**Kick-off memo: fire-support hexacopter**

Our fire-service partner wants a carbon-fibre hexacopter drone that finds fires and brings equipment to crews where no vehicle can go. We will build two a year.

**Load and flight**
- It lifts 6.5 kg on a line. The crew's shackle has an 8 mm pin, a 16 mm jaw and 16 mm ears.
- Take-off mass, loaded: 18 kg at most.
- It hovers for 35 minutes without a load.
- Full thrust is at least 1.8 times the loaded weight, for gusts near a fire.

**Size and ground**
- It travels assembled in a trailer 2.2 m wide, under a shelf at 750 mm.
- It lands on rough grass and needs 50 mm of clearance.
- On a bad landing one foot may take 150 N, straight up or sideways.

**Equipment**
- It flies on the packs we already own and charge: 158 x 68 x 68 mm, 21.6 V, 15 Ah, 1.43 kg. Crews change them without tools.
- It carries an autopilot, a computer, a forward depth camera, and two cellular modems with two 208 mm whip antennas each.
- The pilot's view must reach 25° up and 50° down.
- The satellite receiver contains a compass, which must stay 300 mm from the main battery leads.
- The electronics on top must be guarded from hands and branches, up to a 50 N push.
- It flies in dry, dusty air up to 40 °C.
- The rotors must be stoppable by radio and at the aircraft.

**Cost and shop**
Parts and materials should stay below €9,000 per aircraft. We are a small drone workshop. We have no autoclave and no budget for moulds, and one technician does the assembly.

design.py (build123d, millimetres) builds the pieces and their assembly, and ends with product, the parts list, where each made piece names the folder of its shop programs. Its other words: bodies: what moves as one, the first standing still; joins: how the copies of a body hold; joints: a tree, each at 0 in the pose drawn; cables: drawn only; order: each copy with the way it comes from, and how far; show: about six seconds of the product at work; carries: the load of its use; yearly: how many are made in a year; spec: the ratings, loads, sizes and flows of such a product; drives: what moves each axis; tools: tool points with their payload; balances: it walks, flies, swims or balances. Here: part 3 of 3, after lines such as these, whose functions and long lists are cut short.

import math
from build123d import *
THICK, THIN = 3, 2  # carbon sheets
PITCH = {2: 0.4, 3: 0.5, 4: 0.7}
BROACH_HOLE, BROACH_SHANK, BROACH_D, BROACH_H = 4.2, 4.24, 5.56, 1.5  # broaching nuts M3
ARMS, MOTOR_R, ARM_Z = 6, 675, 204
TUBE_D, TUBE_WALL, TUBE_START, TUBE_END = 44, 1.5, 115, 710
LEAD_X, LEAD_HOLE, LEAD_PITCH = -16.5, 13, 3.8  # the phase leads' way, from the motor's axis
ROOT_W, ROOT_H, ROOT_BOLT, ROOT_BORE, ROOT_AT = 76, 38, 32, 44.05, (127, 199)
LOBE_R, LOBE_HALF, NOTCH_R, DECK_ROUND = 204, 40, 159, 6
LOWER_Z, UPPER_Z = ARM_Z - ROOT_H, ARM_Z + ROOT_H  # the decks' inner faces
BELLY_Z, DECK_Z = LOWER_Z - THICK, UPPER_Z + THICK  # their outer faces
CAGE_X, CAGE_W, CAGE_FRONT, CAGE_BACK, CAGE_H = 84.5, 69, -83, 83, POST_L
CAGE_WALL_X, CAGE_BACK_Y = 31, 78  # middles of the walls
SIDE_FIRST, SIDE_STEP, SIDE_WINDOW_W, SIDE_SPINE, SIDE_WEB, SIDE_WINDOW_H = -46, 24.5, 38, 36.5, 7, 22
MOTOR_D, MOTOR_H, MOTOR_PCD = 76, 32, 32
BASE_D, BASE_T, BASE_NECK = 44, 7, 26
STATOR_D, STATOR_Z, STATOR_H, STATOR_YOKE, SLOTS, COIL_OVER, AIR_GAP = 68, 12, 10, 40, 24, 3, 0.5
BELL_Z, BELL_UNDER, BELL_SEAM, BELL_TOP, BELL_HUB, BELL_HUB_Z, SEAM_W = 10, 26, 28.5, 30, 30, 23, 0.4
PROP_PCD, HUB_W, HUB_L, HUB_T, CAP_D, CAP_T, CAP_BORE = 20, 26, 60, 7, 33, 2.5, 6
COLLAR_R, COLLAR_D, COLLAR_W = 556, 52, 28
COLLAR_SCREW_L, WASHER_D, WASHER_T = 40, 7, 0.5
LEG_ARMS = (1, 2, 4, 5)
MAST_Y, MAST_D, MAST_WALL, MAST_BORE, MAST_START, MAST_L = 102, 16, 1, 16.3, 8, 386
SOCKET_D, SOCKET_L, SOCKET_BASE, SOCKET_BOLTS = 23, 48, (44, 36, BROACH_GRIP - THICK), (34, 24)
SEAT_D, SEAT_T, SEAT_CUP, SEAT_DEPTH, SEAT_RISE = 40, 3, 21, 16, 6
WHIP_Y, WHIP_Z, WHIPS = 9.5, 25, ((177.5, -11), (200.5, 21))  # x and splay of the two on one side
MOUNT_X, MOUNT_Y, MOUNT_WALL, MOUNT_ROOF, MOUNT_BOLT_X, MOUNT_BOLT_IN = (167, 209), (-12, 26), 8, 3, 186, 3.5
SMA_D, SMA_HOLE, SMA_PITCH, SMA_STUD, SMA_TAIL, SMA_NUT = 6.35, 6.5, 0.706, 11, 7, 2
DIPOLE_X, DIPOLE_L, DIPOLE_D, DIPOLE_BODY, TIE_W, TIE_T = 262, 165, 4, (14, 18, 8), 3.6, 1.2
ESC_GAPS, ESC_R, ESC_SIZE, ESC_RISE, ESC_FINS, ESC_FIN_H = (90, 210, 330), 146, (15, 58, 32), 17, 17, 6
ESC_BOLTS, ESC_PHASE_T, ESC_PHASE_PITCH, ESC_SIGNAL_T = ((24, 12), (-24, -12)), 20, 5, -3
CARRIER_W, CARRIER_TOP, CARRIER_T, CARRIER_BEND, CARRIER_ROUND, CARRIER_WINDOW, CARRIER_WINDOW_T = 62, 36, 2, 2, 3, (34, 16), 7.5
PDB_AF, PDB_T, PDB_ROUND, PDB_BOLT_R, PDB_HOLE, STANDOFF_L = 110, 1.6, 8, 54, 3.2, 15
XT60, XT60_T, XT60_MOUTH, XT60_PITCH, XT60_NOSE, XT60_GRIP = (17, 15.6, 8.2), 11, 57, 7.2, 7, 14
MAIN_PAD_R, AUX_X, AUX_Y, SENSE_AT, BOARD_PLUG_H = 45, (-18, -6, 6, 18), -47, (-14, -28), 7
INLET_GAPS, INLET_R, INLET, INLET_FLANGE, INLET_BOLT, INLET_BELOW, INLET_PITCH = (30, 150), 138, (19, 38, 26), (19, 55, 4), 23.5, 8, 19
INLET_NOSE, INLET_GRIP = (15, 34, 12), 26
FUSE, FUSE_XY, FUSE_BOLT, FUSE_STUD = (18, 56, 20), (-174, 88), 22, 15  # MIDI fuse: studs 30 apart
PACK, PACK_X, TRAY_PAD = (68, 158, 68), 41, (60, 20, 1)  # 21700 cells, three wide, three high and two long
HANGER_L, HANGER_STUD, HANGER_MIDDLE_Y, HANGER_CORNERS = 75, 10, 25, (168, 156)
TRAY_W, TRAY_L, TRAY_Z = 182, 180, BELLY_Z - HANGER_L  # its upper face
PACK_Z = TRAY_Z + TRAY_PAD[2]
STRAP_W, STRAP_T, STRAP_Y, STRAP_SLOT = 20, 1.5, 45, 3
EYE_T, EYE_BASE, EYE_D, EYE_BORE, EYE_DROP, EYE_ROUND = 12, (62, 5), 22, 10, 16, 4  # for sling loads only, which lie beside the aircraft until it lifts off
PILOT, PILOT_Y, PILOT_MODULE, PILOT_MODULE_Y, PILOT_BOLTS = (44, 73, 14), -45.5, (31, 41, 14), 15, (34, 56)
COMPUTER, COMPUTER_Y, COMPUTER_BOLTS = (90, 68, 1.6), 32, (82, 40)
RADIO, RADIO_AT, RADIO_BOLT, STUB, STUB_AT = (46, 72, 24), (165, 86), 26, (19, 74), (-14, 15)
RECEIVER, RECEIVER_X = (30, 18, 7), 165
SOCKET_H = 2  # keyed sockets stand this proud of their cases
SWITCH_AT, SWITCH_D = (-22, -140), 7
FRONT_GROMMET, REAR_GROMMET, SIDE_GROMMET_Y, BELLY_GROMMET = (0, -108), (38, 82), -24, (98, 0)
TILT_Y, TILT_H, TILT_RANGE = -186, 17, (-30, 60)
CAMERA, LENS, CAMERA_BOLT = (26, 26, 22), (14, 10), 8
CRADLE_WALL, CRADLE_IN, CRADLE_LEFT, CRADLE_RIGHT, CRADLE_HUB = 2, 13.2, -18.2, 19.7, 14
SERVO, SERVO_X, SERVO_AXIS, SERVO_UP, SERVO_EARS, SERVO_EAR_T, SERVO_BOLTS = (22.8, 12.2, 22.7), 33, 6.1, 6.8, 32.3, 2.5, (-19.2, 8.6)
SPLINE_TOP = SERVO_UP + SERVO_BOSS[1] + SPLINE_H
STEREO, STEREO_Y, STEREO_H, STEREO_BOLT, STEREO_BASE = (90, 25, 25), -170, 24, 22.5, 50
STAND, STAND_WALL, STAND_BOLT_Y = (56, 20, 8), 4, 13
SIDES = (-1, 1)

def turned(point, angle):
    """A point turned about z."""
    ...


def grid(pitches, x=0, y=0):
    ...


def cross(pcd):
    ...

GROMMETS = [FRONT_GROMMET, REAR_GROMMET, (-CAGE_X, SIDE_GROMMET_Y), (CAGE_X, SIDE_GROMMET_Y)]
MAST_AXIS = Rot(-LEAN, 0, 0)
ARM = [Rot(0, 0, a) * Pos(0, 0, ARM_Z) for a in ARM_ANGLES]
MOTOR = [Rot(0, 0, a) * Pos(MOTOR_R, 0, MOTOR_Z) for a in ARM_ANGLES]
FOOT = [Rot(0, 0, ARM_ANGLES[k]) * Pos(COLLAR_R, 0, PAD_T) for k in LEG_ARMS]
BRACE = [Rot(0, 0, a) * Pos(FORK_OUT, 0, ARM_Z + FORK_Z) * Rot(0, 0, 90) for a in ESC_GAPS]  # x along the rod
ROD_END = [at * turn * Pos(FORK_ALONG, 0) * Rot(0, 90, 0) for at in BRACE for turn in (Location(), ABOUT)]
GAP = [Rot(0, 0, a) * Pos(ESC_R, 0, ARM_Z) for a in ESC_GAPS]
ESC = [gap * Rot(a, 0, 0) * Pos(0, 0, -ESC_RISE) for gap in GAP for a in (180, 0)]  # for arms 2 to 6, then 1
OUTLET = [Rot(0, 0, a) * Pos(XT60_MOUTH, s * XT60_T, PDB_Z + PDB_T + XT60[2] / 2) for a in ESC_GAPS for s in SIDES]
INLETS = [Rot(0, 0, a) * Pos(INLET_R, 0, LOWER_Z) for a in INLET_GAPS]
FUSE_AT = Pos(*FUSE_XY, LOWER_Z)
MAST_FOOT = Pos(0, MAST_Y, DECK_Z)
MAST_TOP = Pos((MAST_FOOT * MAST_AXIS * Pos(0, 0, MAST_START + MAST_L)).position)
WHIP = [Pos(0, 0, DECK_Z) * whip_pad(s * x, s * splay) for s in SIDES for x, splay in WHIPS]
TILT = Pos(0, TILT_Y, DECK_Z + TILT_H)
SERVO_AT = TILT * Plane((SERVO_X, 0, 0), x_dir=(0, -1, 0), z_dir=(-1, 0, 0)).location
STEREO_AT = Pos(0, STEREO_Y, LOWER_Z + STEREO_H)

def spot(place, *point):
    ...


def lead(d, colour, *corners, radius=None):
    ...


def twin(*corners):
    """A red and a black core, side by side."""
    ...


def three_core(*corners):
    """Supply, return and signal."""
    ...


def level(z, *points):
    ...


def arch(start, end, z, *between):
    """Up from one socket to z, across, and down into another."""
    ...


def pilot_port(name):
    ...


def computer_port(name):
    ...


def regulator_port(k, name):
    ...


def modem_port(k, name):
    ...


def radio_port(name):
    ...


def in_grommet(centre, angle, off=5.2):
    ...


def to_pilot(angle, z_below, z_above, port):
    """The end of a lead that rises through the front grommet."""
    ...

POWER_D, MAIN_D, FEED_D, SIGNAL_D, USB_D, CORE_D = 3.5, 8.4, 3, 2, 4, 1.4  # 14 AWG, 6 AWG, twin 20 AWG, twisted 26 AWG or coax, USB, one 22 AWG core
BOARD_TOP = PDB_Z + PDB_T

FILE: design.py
LOOP_R, MAIN_Z, LINK_Z, FEED_Z, SIGNAL_Z = 92, ARM_Z + 7, ARM_Z + 18, UPPER_Z - 15, UPPER_Z - 10  # the levels at which leads cross between the decks
LOW_ARCH, MID_ARCH, HIGH_ARCH = DECK_Z + 40, DECK_Z + 47, DECK_Z + 55
PAST_LEG, LINK_Y = 13, 40  # the phase leads pass beside the leg; the link between the packs crosses over the board
MAST_TURNS = (340, 262, 182, 126, 82)  # up the mast, where the satellite antenna's lead begins each turn
SPARE_X, SPARE_W, SPARE_FOOT, SPARE_TOP = 18, 22, 30, 96  # its spare length stands in a loop behind the mast
SIGNAL_HOLES = (0, 80, 120, 160, 200, 40)  # round the front grommet, by motor
SLACK_R, SLACK_TOP, SLACK_DIP, SLACK_CROSS = (83, 107, 131), ARM_Z + 19, ARM_Z - 9, 5  # the controllers' supply leads lie in a wave, which lets their carrier slide out


def drive_leads(i):
    """Phases, supply and signal of the i-th controller."""
    k, at = (i + 1) % ARMS, ESC[i]
    gap, height = Rot(0, 0, ESC_GAPS[i // 2]), spot(at, 0, 0, 0).Z
    side = SIDES[i % 2]
    turn_r = (LOOP_R - ESC_PHASE_T / 2) / math.cos(math.radians(30))
    leads = []
    for j in (-1, 0, 1):
        y, z = j * LEAD_PITCH, j * ESC_PHASE_PITCH
        leads.append(lead(POWER_D, "black", spot(MOTOR[k], LEAD_X, y, STATOR_Z), spot(ARM[k], MOTOR_R + LEAD_X, y, 0), spot(ARM[k], MOTOR_R - 50, y, 0),
                          *[spot(ARM[k], COLLAR_R + s * COLLAR_W, PAST_LEG, z) for s in (1, -1)], spot(ARM[k], LOBE_R, 0, z),
                          spot(ARM[k], LOOP_R, 0, z), spot(gap, turn_r, side * ESC_PHASE_T, height + z), spot(gap, ESC_R - CARRIER_T, side * ESC_PHASE_T, height + z)))
    near, middle, far = SLACK_R
    for colour, s in (("black", -1), ("red", 1)):
        # Plus is the terminal nearer a controller's middle. The upper controller lies upside down, so its leads run side by side, and those of the lower one cross.
        plug, pole, terminal = spot(OUTLET[i], XT60_GRIP, s * XT60_PITCH / 2, 0), side * XT60_T + s * XT60_PITCH / 2, side * (XT60_T - s * XT60_PITCH / 2)
        top = SLACK_TOP + SLACK_CROSS * (side > 0 and s > 0)
        wave = [(far, terminal, top)] if side > 0 else [(middle, pole, top), (middle, pole, SLACK_DIP), (far, terminal, SLACK_DIP)]
        way = [(near, pole, plug.Z), (near, pole, top), *wave, (far, terminal, height), (ESC_R - CARRIER_T, terminal, height)]
        leads.append(lead(POWER_D, colour, plug, *[spot(gap, *p) for p in way]))
    t = side * ESC_SIGNAL_T
    leads.append(lead(SIGNAL_D, "black", spot(gap, ESC_R - CARRIER_T, t, height), spot(gap, ESC_R - 12, t, height), spot(gap, ESC_R - 34, t, SIGNAL_Z), spot(gap, LOOP_R, t, SIGNAL_Z),
                      *to_pilot(SIGNAL_HOLES[k], SIGNAL_Z, LOW_ARCH, f"motor {k + 1}")))
    return leads


def battery_leads():
    """The two packs in series, with the main fuse between them."""
    top, under, x = INLET[2] - INLET_BELOW, -INLET_BELOW - INLET_GRIP, PACK_X + STRAP_W
    leads, link = [], []
    for s, at, angle, colours in zip((1, -1), INLETS, INLET_GAPS, (("red", "black"), ("black", "red"))):
        for pole, colour, z, y in zip(SIDES, colours, (PACK_Z + 6, PACK_Z + 16), (40, 56)):
            plug = spot(at, 0, s * pole * INLET_PITCH / 2, under)
            leads.append(lead(MAIN_D, colour, *level(z, (s * x, PACK[1] / 2), (s * x, PACK[1] / 2 + y), (plug.X, PACK[1] / 2 + y), plug), plug))
        leads.append(lead(MAIN_D, colours[0], *arch(spot(at, 0, -s * INLET_PITCH / 2, top), Vector(*turned((MAIN_PAD_R, 0), angle), BOARD_TOP), MAIN_Z)))
        link.append((spot(at, 0, s * INLET_PITCH / 2, top), spot(FUSE_AT, 0, -s * FUSE_STUD, FUSE[2] + SOCKET_H)))
    return leads + [lead(MAIN_D, "black", *arch(*link[0], LINK_Z, (LINK_Y, LINK_Y), (-LINK_Y, LINK_Y), INLETS[1].position)), lead(MAIN_D, "red", *arch(*link[1], LINK_Z))]


def feed_leads():
    """From the board through the regulators to their loads."""
    leads, lane = [], CAGE_X - CAGE_WALL_X - 10
    for k, x in enumerate(AUX_X):
        hole = in_grommet(GROMMETS[2 + k // 2], (200, 340)[k % 2], 4)
        leads.append(lead(FEED_D, "red", (x, AUX_Y, BOARD_TOP + BOARD_PLUG_H), *level(FEED_Z - 4 * (k in (0, 3)), (x, AUX_Y), hole), *level(DECK_Z + 27, hole, regulator_port(k, "in")), regulator_port(k, "in")))
    down = in_grommet(GROMMETS[3], 90, 4)
    return leads + [
        lead(FEED_D, "black", *arch(regulator_port(1, "out"), pilot_port("power A"), LOW_ARCH)),
        lead(FEED_D, "black", *arch(regulator_port(2, "out"), pilot_port("power B"), LOW_ARCH)),
        lead(FEED_D, "black", *arch(regulator_port(0, "out"), pilot_port("rail"), MID_ARCH + 3, (-lane, CAGE_FRONT))),
        lead(FEED_D, "black", *arch(regulator_port(3, "out"), computer_port("power"), MID_ARCH, (lane, CAGE_FRONT), (lane, COMPUTER_Y + 8))),
        *twin(regulator_port(3, "spare"), *level(LOW_ARCH - 5, regulator_port(3, "spare"), down), *level(SIGNAL_Z - 1, down, (LOOP_R + 8, 45), radio_port("power")), radio_port("power"))]


def antenna_leads():
    leads = []
    for n, at in enumerate(WHIP):
        s, outer = SIDES[n // 2], n % 2
        port = modem_port(n // 2, ("main", "diversity")[outer if s > 0 else 1 - outer])
        y = WHIP_Y + (4 if outer else -7)
        leads.append(lead(SIGNAL_D, "black", port, *level(DECK_Z + 24, port, (s * (CAGE_X + CAGE_W - 20), port.Y)), (s * (MOUNT_X[0] - 12), y, DECK_Z + 6), *[(s * (MOUNT_X[0] + 11), y, DECK_Z + 4)] * outer,
                          spot(at, 0, 0, -MOUNT_ROOF - SMA_TAIL - 10), spot(at, 0, 0, -MOUNT_ROOF - SMA_TAIL)))
    z, under = ARM_Z - TUBE_D / 2 - DIPOLE_BODY[2] / 2, BELLY_Z - RECEIVER[2] / 2
    leads.append(lead(SIGNAL_D, "black", (DIPOLE_X - DIPOLE_BODY[0] / 2, 0, z), (LOBE_R + 34, 0, z), (LOBE_R + 12, 0, under - 2), (ROOT_AT[1] - 8, 0, under - 2), (RECEIVER_X + RECEIVER[0] / 2, 0, under)))
    hole = in_grommet(BELLY_GROMMET, 90, 4.5)
    way = [(RECEIVER_X - RECEIVER[0] / 2, 0, under), (ROOT_AT[0] + 8, 0, under), *level(under - 8, (TUBE_START + 3, hole.Y), hole), *level(SIGNAL_Z + 3, hole, (64, -34)), *to_pilot(320, SIGNAL_Z, MID_ARCH, "receiver")]
    leads += three_core(*way)
    start = spot(MAST_TOP, SEAT_D / 2 + 3, 0, SEAT_RISE + SEAT_T)
    turns = [(*turned((MAST_D / 2 + FEED_D, 0), 45 * n), top + (end - top) * n / 8) for top, end in zip(MAST_TURNS, MAST_TURNS[1:]) for n in range(8)]
    spare = [(MAST_D / 2 + FEED_D, 0, MAST_TURNS[-1]), (SPARE_X, 0, SPARE_FOOT), (SPARE_X, SPARE_W, SPARE_FOOT), (SPARE_X, SPARE_W, SPARE_TOP), (SPARE_X - SPARE_W, SPARE_W, SPARE_TOP), (SPARE_X - SPARE_W, SPARE_W, SOCKET_L)]
    lane = CAGE_WALL_X + 8 - CAGE_X
    leads.append(lead(FEED_D, "black", start, start - Vector(0, 0, 18), *[spot(MAST_FOOT * MAST_AXIS, *p) for p in turns + spare], *level(HIGH_ARCH - 6, (-SOCKET_D - SPARE_X, MAST_Y + SPARE_W), (lane, COMPUTER_Y + 40)),
                      *level(MID_ARCH, (lane, PILOT_Y), pilot_port("satellite")), pilot_port("satellite"), radius=40))
    return leads

def data_leads():
    lane, usb = CAGE_X - CAGE_WALL_X - 15, spot(STEREO_AT, 0, STAND_WALL, 0)
    lug, servo = Vector(*SWITCH_AT, UPPER_Z - 15), spot(SERVO_AT, 0, 0, SERVO_UP - SERVO[2])
    video = lead(SIGNAL_D, "black", *level(LOW_ARCH - 5, (0, TILT_Y + 50), FRONT_GROMMET), *level(SIGNAL_Z - 1, FRONT_GROMMET, (12, AUX_Y + 7), (45, 20), (LOOP_R + 18, 60), radio_port("video")), radio_port("video"))
    video["through"].insert(0, ["camera", list(spot(TILT, 0, CAMERA[1] / 2, 0)), [0, 1, 0]])
    video["through"].insert(1, ["camera", list(spot(TILT, 0, CAMERA[1] / 2 + CRADLE_WALL + 1, 0)), [0, 1, 0]])
    down = in_grommet(GROMMETS[3], 150, 5)
    return [
        lead(SIGNAL_D, "black", pilot_port("telemetry"), *level(MID_ARCH + 4, pilot_port("telemetry"), (lane, CAGE_FRONT + 8), (down.X, CAGE_FRONT + 8), down),
             *level(SIGNAL_Z + 6, down, (LOOP_R, 62), radio_port("telemetry")), radio_port("telemetry")),
        lead(SIGNAL_D, "black", (*SENSE_AT, BOARD_TOP + BOARD_PLUG_H), *level(FEED_Z + 2, SENSE_AT), *to_pilot(280, FEED_Z + 2, MID_ARCH, "sense")),
        lead(SIGNAL_D, "black", lug, lug - Vector(0, 0, 9), *to_pilot(240, lug.Z - 9, MID_ARCH, "switch")),
        lead(SIGNAL_D, "black", *arch(computer_port("serial"), pilot_port("computer"), MID_ARCH + 6, (-lane, COMPUTER_Y + 8), (-lane, PILOT_Y + 8))),
        *[lead(USB_D, "black", *arch(computer_port(name), modem_port(k, "usb"), HIGH_ARCH, (s * (CAGE_X - 15), SIDE_FIRST + 4 * SIDE_STEP + 3))) for k, (s, name) in enumerate(zip(SIDES, ("left modem", "right modem")))],
        lead(USB_D, "black", usb, usb + Vector(0, 40, 0), *level(ARM_Z + 9, (0, -68), (0, 20), (14, 56)), *level(FEED_Z - 3, REAR_GROMMET), *level(HIGH_ARCH, REAR_GROMMET, computer_port("stereo")), computer_port("stereo")),
        *three_core(servo, servo + Vector(10, 0, 0), servo + Vector(10, 45, 0), *level(MID_ARCH, (30, FRONT_GROMMET[1]), pilot_port("servo")), pilot_port("servo")),
        video]


# ---------------------------------------------------------------- product
def one(name, k=0):
    return f"{name}-{k + 1}"


def some(name, count, k=0):
    """The k-th set of that many copies."""
    return [one(name, k * count + n) for n in range(count)]


def span(name, first, count):
    return [one(name, first + n) for n in range(count)]


def put(copies, way=(0, 0, 1), travel=40, place=Location()):
    way = spot(place, *way) - place.position
    return {"put": [copies] if isinstance(copies, str) else copies, "from": [round(v, 6) for v in way], "travel": travel}


def made(name, material, finish, **more):
    return {name: {"folder": name.lower().replace(" ", "_"), "material": material, "finish": finish, **more}}


def unit(name, sold_as, material, finish, grams, **more):
    return {name: {"bought": sold_as, "material": material, "finish": finish, "grams": grams, **more}}


def standard(sold_as, *names):
    return {name: {"bought": sold_as, "finish": "blackened steel"} if sold_as.startswith("ISO") else {"bought": sold_as} for name in names}


def thread(d, start, end, male=False, pitch=None):
    return {"male": male, "d": d, "pitch": pitch or PITCH[d], "from": list(start), "to": list(end)}


def threads_up(points, d, depth, z=0):
    return [thread(d, (x, y, z), (x, y, z + depth)) for x, y in points]


def propeller_of(k):
    return one(("Propeller anticlockwise", "Propeller clockwise")[k % 2], k // 2)


def collar_of(k):
    return one("Leg collar", LEG_ARMS.index(k)) if k in LEG_ARMS else one("Brace collar", k // 3)


def rotor_of(k):
    return [one("Motor bell", k), one("Propeller cap", k), propeller_of(k), *some("Propeller screw", 4, k)]


def saddle_of(k, half):
    """The two clamp halves and the two webs under (0) or over (1) the k-th arm."""
    return some(("Root clamp lower", "Root clamp upper")[half], 2, k), some("Root web", 2, 2 * k + half)


def arm_joins(k):
    arm = one("Arm tube", k)
    halves = [c for name in ("Root clamp lower", "Root clamp upper", "Motor clamp lower", "Motor clamp upper") for c in some(name, 2, k)]
    return [*[[c, arm, "clamp"] for c in (*halves, one("Collar cap", k), collar_of(k))], [one("Root sleeve", k), arm, "glue"], [one("Tip sleeve", k), arm, "glue"],
            *[[web, c, "glue"] for clamps, webs in (saddle_of(k, 0), saddle_of(k, 1)) for web in webs for c in clamps],
            [one("Rod end", k), one("Brace rod", k // 2), "glue"],
            [one("Lead sleeve", k), one("Stator", k), "glue"],  # potted in silicone, which also takes the pull off the leads
            [one("Controller socket", k), "Distribution board-1", "solder"],
            [one("Controller plug", k), one("Controller socket", k), "press"]]  # held by its sprung contacts, and pulled by hand


BELOW, OUTWARD, INWARD, AHEAD, BEHIND = (0, 0, -1), (1, 0, 0), (-1, 0, 0), (0, -1, 0), (0, 1, 0)
INSERTS_OF = {"Camera bracket-1": span("Insert", 0, 4), "Stereo bracket-1": span("Insert", 4, 2), "Pack stop-1": span("Insert", 6, 2), "Pack stop-2": span("Insert", 8, 2)}
NUTS_OF = {**{one("Controller carrier", g): some("Clinch nut", 4, g) + span("Clinch nut", 12 + 2 * g, 2) for g in range(3)}, "Upper deck-1": some("Broaching nut", 16)}


def saddle_group(k, half):
    (inner, outer), webs = saddle_of(k, half)
    return {"group": f"saddle {k + 1}.{half + 1}", "steps": [{"put": [inner]}, put(webs, OUTWARD, 10, ARM[k]), put(outer, OUTWARD, 10, ARM[k])]}


def arm_steps(k):
    """The arm is clamped to the lower deck alone."""
    tube_steps = [{"put": [one("Arm tube", k)]}, put(one("Root sleeve", k), INWARD, 100, ARM[k]), put(one("Tip sleeve", k), OUTWARD, 80, ARM[k])]
    return [saddle_group(k, 0), put(f"@saddle {k + 1}.1"), put(one("Lower deck screw", k), BELOW),
            {"group": f"arm {k + 1}", "steps": tube_steps}, put(f"@arm {k + 1}", travel=60), put(one("Root locating screw", k), BELOW),
            saddle_group(k, 1), put(f"@saddle {k + 1}.2"), put(some("Root clamp screw", 4, k), BELOW, 55)]


def motor_steps(k):
    """The plate sets the upper clamp halves, and the locating screws the lower ones, before the clamps are drawn shut."""
    return [
        {"group": f"motor {k + 1}", "steps": [{"put": [one("Stator", k), one("Motor bell", k)]}, put(one("Lead sleeve", k), BELOW), put(one("Motor plate", k), BELOW), put(some("Motor screw", 4, k), BELOW),
                                              put(some("Motor clamp upper", 2, k), BELOW), put(some("Motor plate screw", 4, k), travel=15)]},
        put(f"@motor {k + 1}"), put(some("Motor clamp lower", 2, k), BELOW), put(some("Tip locating screw", 2, k), BELOW, 15), put(some("Motor clamp screw", 4, k), BELOW, 45)]


def collar_steps():
    """Legs and pegs set the collars before these are drawn shut; the phase leads are pulled in afterwards."""
    steps = [put([collar_of(k) for k in range(ARMS)], BELOW), put(some("Collar cap", 6))]
    for n, at in enumerate(FOOT):
        steps += [{"group": f"leg {n + 1}", "steps": [{"put": [one("Leg", n)]}, put(one("Foot", n), BELOW), put(some("Foot screw", 2, n), AHEAD, 25, at), put(some("Foot nut", 2, n), BEHIND, 15, at), put(one("Foot pad", n), BELOW)]},
                  put(f"@leg {n + 1}", BELOW, 75)]
    steps += [put(some("Collar screw", 24), travel=45), put(some("Collar nut", 24), BELOW, 15)]
    for g, at in enumerate(BRACE):
        ends = [step for n in (2 * g, 2 * g + 1) for step in (put(one("Rod end", n), BELOW, 30, ROD_END[n]), put(one("Rod screw", n), AHEAD, 20, ROD_END[n]), put(one("Rod nut", n), BEHIND, 15, ROD_END[n]))]
        steps += [{"group": f"brace {g + 1}", "steps": [{"put": [one("Brace rod", g)]}, *ends]}, put(f"@brace {g + 1}", AHEAD, 20, at)]
    return steps + [put(some("Brace bolt", 6), travel=25), put(some("Brace nut", 6), BELOW, 15)]


def with_inserts(piece):
    return [{"put": [piece]}, put(INSERTS_OF[piece], BELOW, 10)]


def lower_deck_steps():
    steps = [{"put": ["Lower deck-1"]}, put(one("Grommet", 4), travel=15), put(some("Tray standoff", 6), BELOW), put(some("Standoff nut", 6)), put(some("Board standoff", 6)), put(some("Standoff screw", 6), BELOW),
             {"group": "board", "steps": [{"put": ["Distribution board-1"]}, put(some("Controller socket", 6))]}, put("@board", travel=80), put(some("Board screw", 6)),
             put(some("Battery socket", 2)), put(some("Socket screw", 4), BELOW), put("Main fuse-1"), put(some("Holder screw", 2), BELOW),
             put("Video radio-1"), put(some("Radio screw", 2), BELOW), put("Stub antenna-1", BEHIND, 15), put("Receiver-1", BELOW)]
    steps += [step for k in range(ARMS) for step in arm_steps(k)]
    for g, gap in enumerate(GAP):
        steps += [{"group": f"controllers {g + 1}", "steps": [{"put": [one("Controller carrier", g)]}, put(some("Clinch nut", 4, g), INWARD, 5, gap), put(span("Clinch nut", 12 + 2 * g, 2), travel=10),
                                                              put(some("Speed controller", 2, g), OUTWARD, 20, gap), put(some("Controller screw", 4, g), OUTWARD, 25, gap)]},
                  put(f"@controllers {g + 1}", OUTWARD, 80, gap), put(some("Carrier screw", 2, g), BELOW), put(some("Controller plug", 2, g), OUTWARD, 12, gap)]
    return steps + [{"group": "stereo", "steps": [*with_inserts("Stereo bracket-1"), put("Stereo camera-1", AHEAD), put(some("Stereo screw", 2), BEHIND)]}, put("@stereo"), put(span("Insert screw", 4, 2), BELOW)]


def upper_deck_steps():
    mounts = [{"group": f"mount {s + 1}", "steps": [{"put": [name]}, *[step for n in (2 * s, 2 * s + 1) for step in (
        {"put": [one("Antenna jack", n)], "path": [list(spot(WHIP[n], 0, 0, -SMA_STUD - 1) - WHIP[n].position), [0, 0, -30]]}, put(one("Jack nut", n), travel=15, place=WHIP[n]))]]}
        for s, name in enumerate(("Whip mount left-1", "Whip mount right-1"))]
    return [
        *mounts,
        {"group": "autopilot", "steps": [{"put": ["Autopilot tray-1"]}, put("Autopilot-1"), put(some("Autopilot screw", 4), BELOW)]},
        {"group": "cradle", "steps": [{"put": ["Servo case-1", "Servo output-1"]}, put("Servo horn-1", INWARD, 10), put("Camera cradle-1", INWARD, 15),
                                      {"put": ["Spline screw-1"], "path": [[-12, 0, 0], [0, 0, 25]]}, put("Pilot camera-1"), put(some("Camera screw", 2), BEHIND)]},
        # The pin is pressed in on the bench, with the inner ring on a hollow anvil, so the balls take no force; pin and bearing then slide into cradle and cheek together, and are bonded.
        {"group": "pivot", "steps": [{"put": ["Tilt bearing outer-1", "Tilt bearing inner-1"]}, put("Pivot pin-1", OUTWARD, 10)]},
        {"group": "tilt", "steps": [*with_inserts("Camera bracket-1"), put("@cradle"), put(some("Servo screw", 2), OUTWARD, 25), put("@pivot", INWARD, 20)]},
        {"group": "upper deck", "steps": [
            {"put": ["Upper deck-1"]}, put(NUTS_OF["Upper deck-1"], BELOW, 10), put(some("Grommet", 4), travel=15), put("Arming switch-1", BELOW), put("Switch nut-1"), put(some("Damper", 4), travel=15),
            put(span("Board standoff", 6, 4)), put(span("Standoff screw", 6, 4), BELOW),
            put([*some("Regulator 5 V", 3), "Regulator 12 V-1"]), put(some("Regulator screw", 8)), put(some("Modem", 2)),
            put(some("Post", 4)), put(some("Post screw", 4), BELOW), put(["@mount 1", "@mount 2", "Mast socket-1", "@tilt"]), put(some("Mount screw", 8)), put(some("Insert screw", 4), BELOW)]}]


def order():
    steps = [*lower_deck_steps(), *upper_deck_steps(), put("@upper deck"), put(some("Upper deck screw", 24), travel=20)]
    steps += [put("@autopilot"), put("Computer-1"), put(span("Board screw", 6, 4))]
    steps += [put(some("Cage side", 2) + some("Cage outer side", 2), travel=85), put(some("Cage back", 2), travel=85), put(["Front guard-1", "Rear guard-1"], travel=85),
              put("Cage roof-1"), put(some("Post screw", 4, 1))]
    steps += [*collar_steps(), *[step for k in range(ARMS) for step in motor_steps(k)]]
    return steps + [
        *[{"group": f"stop {n + 1}", "steps": with_inserts(one("Pack stop", n))} for n in range(2)],
        {"group": "tray", "steps": [{"put": ["Battery tray-1"]}, put(some("Tray pad", 4)), put(["@stop 1", "@stop 2"]), put(span("Insert screw", 6, 4), BELOW)]},
        put("@tray", BELOW), put(some("Tray screw", 4), BELOW), put("Payload eye-1", BELOW), put(some("Payload screw", 2), BELOW),
        put("Dipole antenna-1", BELOW), {"put": ["Cable tie-1", "Arm tie-1"], "in_place": "tied"},
        put("Mast-1", travel=50, place=MAST_AXIS), put("Antenna seat-1", travel=25, place=MAST_AXIS), put("Satellite antenna-1"), *[put(one("Whip antenna", n), travel=15, place=at) for n, at in enumerate(WHIP)],
        put([propeller_of(k) for k in range(ARMS)]), put(some("Propeller cap", 6)), put(some("Propeller screw", 24)),
        put(some("Battery", 2), BEHIND, 220), {"put": some("Battery strap", 4), "in_place": "wound"}, {"put": some("Long strap", 2), "in_place": "wound"}, put(some("Battery plug", 2), BELOW, 15)]


CARBON = "phenolic laminate"
CARBON_SHEET = "carbon-epoxy sheet, quasi-isotropic, twill faces"  # the stock to order
CARBON_TUBE = "carbon-epoxy tube, roll-wrapped, 70 percent of its fibre lengthwise, twill outside, E 100 GPa"
CARBON_ROD = "carbon-epoxy rod, pultruded, twill outside"
WEAVE, NYLON, ALLOY, SHEET_ALLOY, ANODISED = "#2b2c2e plastic", "#1d1e20 plastic", "aluminium 6061-T6", "aluminium 5052-H32", "black anodised"
SERVO_NAME = "hobby servo micro 16 g, digital, metal gears 250:1, 0.25 N m at 5 V"
MOTOR_NAME = "brushless outrunner motor 6810, 24 slots, 28 poles, 150 KV, 50 V 30 A, balanced"
SMA_THREAD = dict(d=SMA_D, pitch=SMA_PITCH)  # SMA, 1/4-36 UNS
VOLTS = 43.2  # twelve cells
PHASE_AMPS = 28.5  # each controller's limit: 1.8 N m at 0.0637 N m an ampere. A controller never draws more than its phases carry.
PEAK_RPM = 4700  # 59 N at 1.5 N m: twice the thrust of a hover at 18 kg, which takes 3,300 and 0.74 N m

product = {
    "name": "Braced carbon hexacopter",
    "yearly": 2,
    "balances": True,
    "pieces": {
        **{n: p for name in ("Lower deck", "Upper deck", "Root web", "Cage side", "Cage outer side", "Cage back", "Front guard", "Rear guard", "Cage roof", "Autopilot tray", "Battery tray", "Motor plate",
                             "Arm tube", "Root sleeve", "Tip sleeve", "Brace rod", "Leg", "Mast") for n, p in made(name, CARBON, WEAVE).items()},
        **{n: p for name in ("Root clamp lower", "Root clamp upper", "Motor clamp lower", "Motor clamp upper", "Payload eye", "Post", "Rod end", "Propeller cap") for n, p in made(name, ALLOY, ANODISED).items()},
        **made("Controller carrier", SHEET_ALLOY, ANODISED),
        **{n: p for name in ("Collar cap", "Brace collar", "Leg collar", "Foot", "Mast socket", "Antenna seat", "Whip mount left", "Whip mount right", "Camera bracket", "Camera cradle", "Stereo bracket", "Pack stop")
           for n, p in made(name, "PA12", NYLON).items()},
        **made("Distribution board", "FR4", "black plastic"),

        **unit("Stator", MOTOR_NAME, "aluminium, silicon steel and copper", "#33261e paint", 175, threads=threads_up(cross(MOTOR_PCD), 4, BASE_T)),
        **unit("Motor bell", MOTOR_NAME, "aluminium, steel and neodymium", ANODISED, 115, threads=threads_up(cross(PROP_PCD), 3, MOTOR_H - BELL_HUB_Z, BELL_HUB_Z)),
        **unit("Lead sleeve", "silicone insulating sleeve, bore 9, wall 0.5, 24 long", "silicone", "black rubber", 0.4, flexible=True),
        **unit("Propeller anticlockwise", "carbon propeller 24 x 7.9 CCW, balanced", "carbon fibre", "#4a4b47 plastic", 54),
        **unit("Propeller clockwise", "carbon propeller 24 x 7.9 CW, balanced", "carbon fibre", "#4a4b47 plastic", 54),
        **unit("Speed controller", f"field-oriented brushless speed controller 12S 60 A, finned, phase current limited to {PHASE_AMPS} A", "aluminium", "aluminium", 52),
        **unit("Controller socket", "XT60PW-F board socket, 60 A", "PA6 and brass", "#d9a514 plastic", 4),
        **unit("Controller plug", "XT60 plug, 60 A", "PA6 and brass", "#d9a514 plastic", 3.5),
        **unit("Battery socket", "QS12 anti-spark panel socket, 250 A", "PA6 and brass", "black plastic", 42, threads=threads_up([(0, s * INLET_BOLT) for s in SIDES], 3, INLET_FLANGE[2])),
        **unit("Battery plug", "QS12 anti-spark plug, 250 A", "PA6 and brass", "black plastic", 38),
        # 18 cells of the INR21700-P50B kind (5 Ah, 60 A, 71 g each) and 150 g of busbars, board and wrap; nothing in the pack can switch off in flight
        **unit("Battery", "lithium-ion battery pack 6S3P 21.6 V 15 Ah, 180 A, with thermistor, and protection board on its charge port", "lithium-ion cells", "#202226 plastic", 1430),
        **unit("Main fuse", "MIDI fuse 175 A 58 V in its covered holder", "PA6 and copper", "black plastic", 30, threads=threads_up([(0, s * FUSE_BOLT) for s in SIDES], 3, 6)),
        **unit("Battery strap", "hook-and-loop battery strap 20 x 400", "fabric", "black fabric", 7, flexible=True),
        **unit("Long strap", "hook-and-loop strap 20 x 600", "fabric", "black fabric", 10, flexible=True),
        **unit("Tray pad", "self-adhesive non-slip rubber pad 60 x 20 x 1", "rubber", "black rubber", 1.4),
        **unit("Regulator 5 V", "DC converter module 60 V to 5 V 5 A", "aluminium", ANODISED, 20),
        **unit("Regulator 12 V", "DC converter module 60 V to 12 V 5 A", "aluminium", ANODISED, 20),
        **unit("Autopilot", "autopilot module on its base board, three IMUs, barometer and separate I/O processor, 5 V 3 W", "aluminium", "#77787a paint", 60, threads=threads_up(grid(PILOT_BOLTS), 3, 6)),
        **unit("Computer", "single-board computer with heat sink and fan, 12 V 25 W", "FR4 and aluminium", "#55575a paint", 150),
        **unit("Modem", "LTE modem module, USB, 5 V 3 W", "aluminium", ANODISED, 35),
        **unit("Video radio", "video and telemetry radio module, 12 V 8 W", "aluminium", "aluminium", 80,
               threads=[*threads_up([(0, s * RADIO_BOLT) for s in SIDES], 3, 6), thread(start=(STUB_AT[0], RADIO[1] / 2, STUB_AT[1]), end=(STUB_AT[0], (RADIO[1] + SMA_STUD) / 2, STUB_AT[1]), male=True, **SMA_THREAD)]),
        **unit("Stub antenna", "stub antenna 5.8 GHz, SMA", "ABS", "#55575a plastic", 12, threads=[thread(start=(0, 0, 0), end=(0, 0, SMA_STUD / 2 + 1), **SMA_THREAD)]),
        **unit("Receiver", "radio control receiver module 900 MHz, 5 V 0.5 W", "ABS", "black plastic", 5),
        **unit("Dipole antenna", "T dipole antenna 900 MHz", "TPE", "#55575a plastic", 5),
        **unit("Cable tie", "cable tie 3.6 x 200, nylon, 180 N", "PA6", "black plastic", 0.8, flexible=True),
        **unit("Arm tie", "cable tie 3.6 x 200, nylon, 180 N", "PA6", "black plastic", 0.8, flexible=True),
        **unit("Satellite antenna", "GNSS antenna module with compass, 5 V 1 W", "ABS", "#4a4b4d plastic", 32),
        **unit("Whip antenna", "LTE whip antenna 208 mm, SMA", "TPE", "#303134 plastic", 15, threads=[thread(start=(0, 0, 0), end=(0, 0, SMA_STUD - MOUNT_ROOF - SMA_NUT + 1), **SMA_THREAD)]),
        **unit("Antenna jack", "SMA bulkhead jack", "brass", "brass", 3, threads=[thread(start=(0, 0, 0), end=(0, 0, SMA_STUD), male=True, **SMA_THREAD)]),
        **unit("Jack nut", "SMA panel nut 1/4-36", "brass", "brass", 0.4, threads=[thread(start=(0, 0, 0), end=(0, 0, SMA_NUT), **SMA_THREAD)]),
        **unit("Arming switch", "panel push switch M7, 30 V 1 A", "brass and plastic", "#8c1a14 plastic", 3, threads=[thread(SWITCH_D, (0, 0, 0), (0, 0, 7), True, 0.75)]),
        **unit("Switch nut", "panel nut M7 x 0.75", "brass", "nickel", 0.8, threads=[thread(SWITCH_D, (0, 0, 0), (0, 0, 2), pitch=0.75)]),
        **unit("Stereo camera", "stereo depth camera, USB, 5 V 3 W", "aluminium", ANODISED, 72, threads=[thread(3, (s * STEREO_BOLT, 0, 0), (s * STEREO_BOLT, -5, 0)) for s in SIDES]),
        **unit("Pilot camera", "pilot camera module with M12 lens, 5 V 1 W", "ABS", "#55575a plastic", 16,
               threads=[thread(2, (s * CAMERA_BOLT, CAMERA[1] / 2, 0), (s * CAMERA_BOLT, CAMERA[1] / 2 - 5, 0)) for s in SIDES]),
        **unit("Servo case", SERVO_NAME, "pa6, glass-filled", "black plastic", 15),
        **unit("Servo output", SERVO_NAME, "brass", "brass", 1, threads=threads_up([(0, 0)], 2, 5, SPLINE_TOP - 5)),
        **unit("Servo horn", "single-arm servo horn, 21-tooth spline 4.8", "pa6, glass-filled", "black plastic", 0.2),
        **standard("BEARING 683", "Tilt bearing outer", "Tilt bearing inner"),
        **unit("Tray standoff", "hexagon standoff M4 x 75, male-female, 7 across flats, aluminium", "aluminium", ANODISED, 8.5,
               threads=[thread(4, (0, 0, 0), (0, 0, HANGER_STUD), True), *threads_up([(0, 0)], 4, 12, -HANGER_L)]),
        **unit("Board standoff", "hexagon standoff M3 x 15, female-female, 5.5 across flats, nylon", "PA6", "black plastic", 0.35, threads=threads_up([(0, 0)], 3, STANDOFF_L)),
        **unit("Broaching nut", "broaching nut M3 for laminates, knurled shank, 4.2 hole", "stainless steel", "stainless steel", 0.3, threads=threads_up([(0, 0)], 3, 2 * BROACH_H, -BROACH_H)),
        **unit("Grommet", "push-in rubber grommet for a 20 mm hole, bore 15, 3 mm panel", "rubber", "black rubber", 2, flexible=True),
        **unit("Damper", "silicone damping ball 12 x 10, for 6 mm holes", "silicone", "black rubber", 1.2, flexible=True),
        **unit("Collar screw", "socket cap screw M3 x 40 with captive 7 mm washer, ISO 10644", "steel", "blackened steel", 2.8, threads=[thread(3, (0, 0, 0), (0, 0, WASHER_T - COLLAR_SCREW_L), True)]),
        **standard("CLINCH M3", "Clinch nut"),
        **standard("FOOT 19x3", "Foot pad"),
        **standard("INSERT M3x4", "Insert"),
        **standard("ISO2338 3x10", "Pivot pin"),
        **standard("TAPPING 2.2x9.5", "Servo screw"),
        # Screws in metal threads go in with thread locker, those in nylon with a drop of varnish
        **standard("ISO4762 M4x50", "Root clamp screw"),
        **standard("ISO4762 M4x40", "Motor clamp screw"),
        **standard("ISO4762 M4x16", "Payload screw"),
        **standard("ISO4762 M4x12", "Upper deck screw"),
        **standard("ISO4762 M4x10", "Motor screw", "Motor plate screw"),
        **standard("ISO4762 M3x20", "Brace bolt", "Foot screw"),
        **standard("ISO4762 M3x16", "Rod screw"),
        **standard("ISO4762 M2x8", "Spline screw"),
        **standard("ISO4762 M2x6", "Camera screw"),
        **standard("ISO7380 M4x25", "Root locating screw"),
        **standard("ISO7380 M4x12", "Lower deck screw", "Tray screw", "Tip locating screw"),
        **standard("ISO7380 M3x16", "Propeller screw"),
        **standard("ISO7380 M3x12", "Controller screw", "Regulator screw", "Mount screw"),
        **standard("ISO7380 M3x10", "Standoff screw"),
        **standard("ISO7380 M3x8", "Post screw", "Board screw", "Socket screw", "Holder screw", "Radio screw", "Insert screw", "Stereo screw", "Carrier screw"),
        **standard("ISO7380 M3x6", "Autopilot screw"),
        **standard("ISO10511 M3", "Collar nut", "Brace nut", "Rod nut", "Foot nut"),
        **standard("ISO10511 M4", "Standoff nut"),
    },
    "bodies": {"frame": ["Lower deck-1"], **{f"rotor {k + 1}": rotor_of(k) for k in range(ARMS)},
               "camera": ["Camera cradle-1", "Pilot camera-1", "Servo output-1", "Servo horn-1", "Spline screw-1", *some("Camera screw", 2), "Pivot pin-1", "Tilt bearing inner-1"]},
    "joins": [
        *[join for k in range(ARMS) for join in arm_joins(k)],
        *[join for n, k in enumerate(LEG_ARMS) for join in ([one("Leg", n), collar_of(k), "glue"], [one("Foot", n), one("Leg", n), "clamp"])],
        *[[one(pad, n), on, "glue"] for n in range(4) for pad, on in (("Foot pad", one("Foot", n)), ("Tray pad", "Battery tray-1"))],  # self-adhesive
        *[[c, piece, "press"] for piece, inserts in INSERTS_OF.items() for c in inserts],  # melted in with a hot iron
        *[[c, piece, "press"] for piece, nuts in NUTS_OF.items() for c in nuts],
        *[[c, deck, "snap"] for c, deck in zip(some("Grommet", 5), ["Upper deck-1"] * 4 + ["Lower deck-1"])],
        *[[c, plate, "snap"] for c in some("Damper", 4) for plate in ("Upper deck-1", "Autopilot tray-1")],
        *[[one("Battery strap", n), held, "tie"] for n in range(4) for held in (one("Battery", n // 2), "Battery tray-1")],  # drawn tight through its buckle and closed by hook and loop
        *[[one("Long strap", n), held, "tie"] for n in range(2) for held in (one("Battery", n), "Battery tray-1")],
        *[[one("Battery plug", n), one("Battery socket", n), "press"] for n in range(2)],  # held by its sprung contacts, and pulled by hand
        *[[c, "Upper deck-1", "glue"] for c in some("Modem", 2)], ["Receiver-1", "Lower deck-1", "glue"], ["Satellite antenna-1", "Antenna seat-1", "glue"],  # on double-sided tape
        ["Cable tie-1", "Arm tube-1", "tie"], ["Cable tie-1", "Dipole antenna-1", "tie"], ["Arm tie-1", "Arm tube-4", "tie"],
        ["Mast-1", "Mast socket-1", "glue"], ["Antenna seat-1", "Mast-1", "glue"],
        ["Tilt bearing outer-1", "Camera bracket-1", "glue"], ["Pivot pin-1", "Camera cradle-1", "glue"], ["Tilt bearing inner-1", "Pivot pin-1", "press"]],
    "joints": [
        *[{"name": f"rotor {k + 1}", "type": "hinge", "on": "frame", "moves": f"rotor {k + 1}", "at": list(MOTOR[k].position), "axis": [0, 0, 1]} for k in range(ARMS)],
        {"name": "camera tilt", "type": "hinge", "on": "frame", "moves": "camera", "at": list(TILT.position), "axis": [1, 0, 0], "range": list(TILT_RANGE)}],
    "drives": [
        *[{"joint": f"rotor {k + 1}", "by": [one("Stator", k), one("Motor bell", k)], "rated": 1.1, "peak": 1.8, "speed": 6 * PEAK_RPM, "brake": False} for k in range(ARMS)],
        {"joint": "camera tilt", "by": ["Servo case-1", "Servo output-1"], "rated": 0.08, "peak": 0.25, "speed": 300, "brake": False}],
    "tools": [{"on": "Payload eye-1", "at": [0, 0, TRAY_Z - THICK - EYE_DROP], "payload_kg": 6.5}],
    "carries": [{"on": ["Payload eye-1"], "newtons": 64}],
    # Supply rails:
    #   43.2 V (36 to 50.4), 23 A hovering empty, 45 A at 18 kg, 174 A peak (six controllers at their limit, and 3 A of feeds): two 180 A packs in series through the 175 A main fuse,
    #     250 A plugs, 6 AWG to the 180 A board. Either plug isolates the aircraft.
    #   43.2 V, 28.5 A peak each: board, XT60, 14 AWG to six 60 A controllers; three 14 AWG phases (28.5 A at 1.8 N m) inside each arm. No brakes or encoders: the controllers sense the phases.
    #     Half-charged packs sag to 35 V at 147 A, which still turns the rotors at 4,700 rpm.
    #   43.2 V, fused 3 A each: board to four regulators.
    #   5 V A and B, 1 A: the autopilot's two power inputs, and through it the satellite antenna and compass.
    #   5 V rail, 1.5 A: tilt servo and receiver.
    #   12 V, 3.6 A: computer with its fan (which feeds the stereo camera and both modems by USB), and video radio (which feeds the pilot camera).
    # Signals: autopilot outputs 1 to 6 to the controllers and 7 to the servo; the board's voltage and current to its sense input; serial links to the computer and to the radio's telemetry port.
    # Stop: the receiver's stop channel, from afar, and the arming switch, with the rotors at rest, each cut outputs 1 to 6 in the I/O processor, which runs apart from the flight processor.
    #   A controller without a signal switches off.
    # Each phase has a 3.5 mm bullet plug under its motor and another behind its controller; they are drawn as one lead
    "cables": [*[c for i in range(ARMS) for c in drive_leads(i)], *battery_leads(), *feed_leads(), *antenna_leads(), *data_leads()],
    "order": order(),
    "show": [{"move": {**{f"rotor {k + 1}": turns * 360 * (-1) ** k for k in range(ARMS)}, "camera tilt": tilt}, "seconds": seconds, "steady": True}
             for turns, tilt, seconds in ((1, 0, 1), (5, TILT_RANGE[1], 2), (9, TILT_RANGE[0], 2), (10, 0, 1))],
    "spec": {"grams": 11500, "volts": VOLTS, "watts": 1000, "run_hours": 0.58},
}
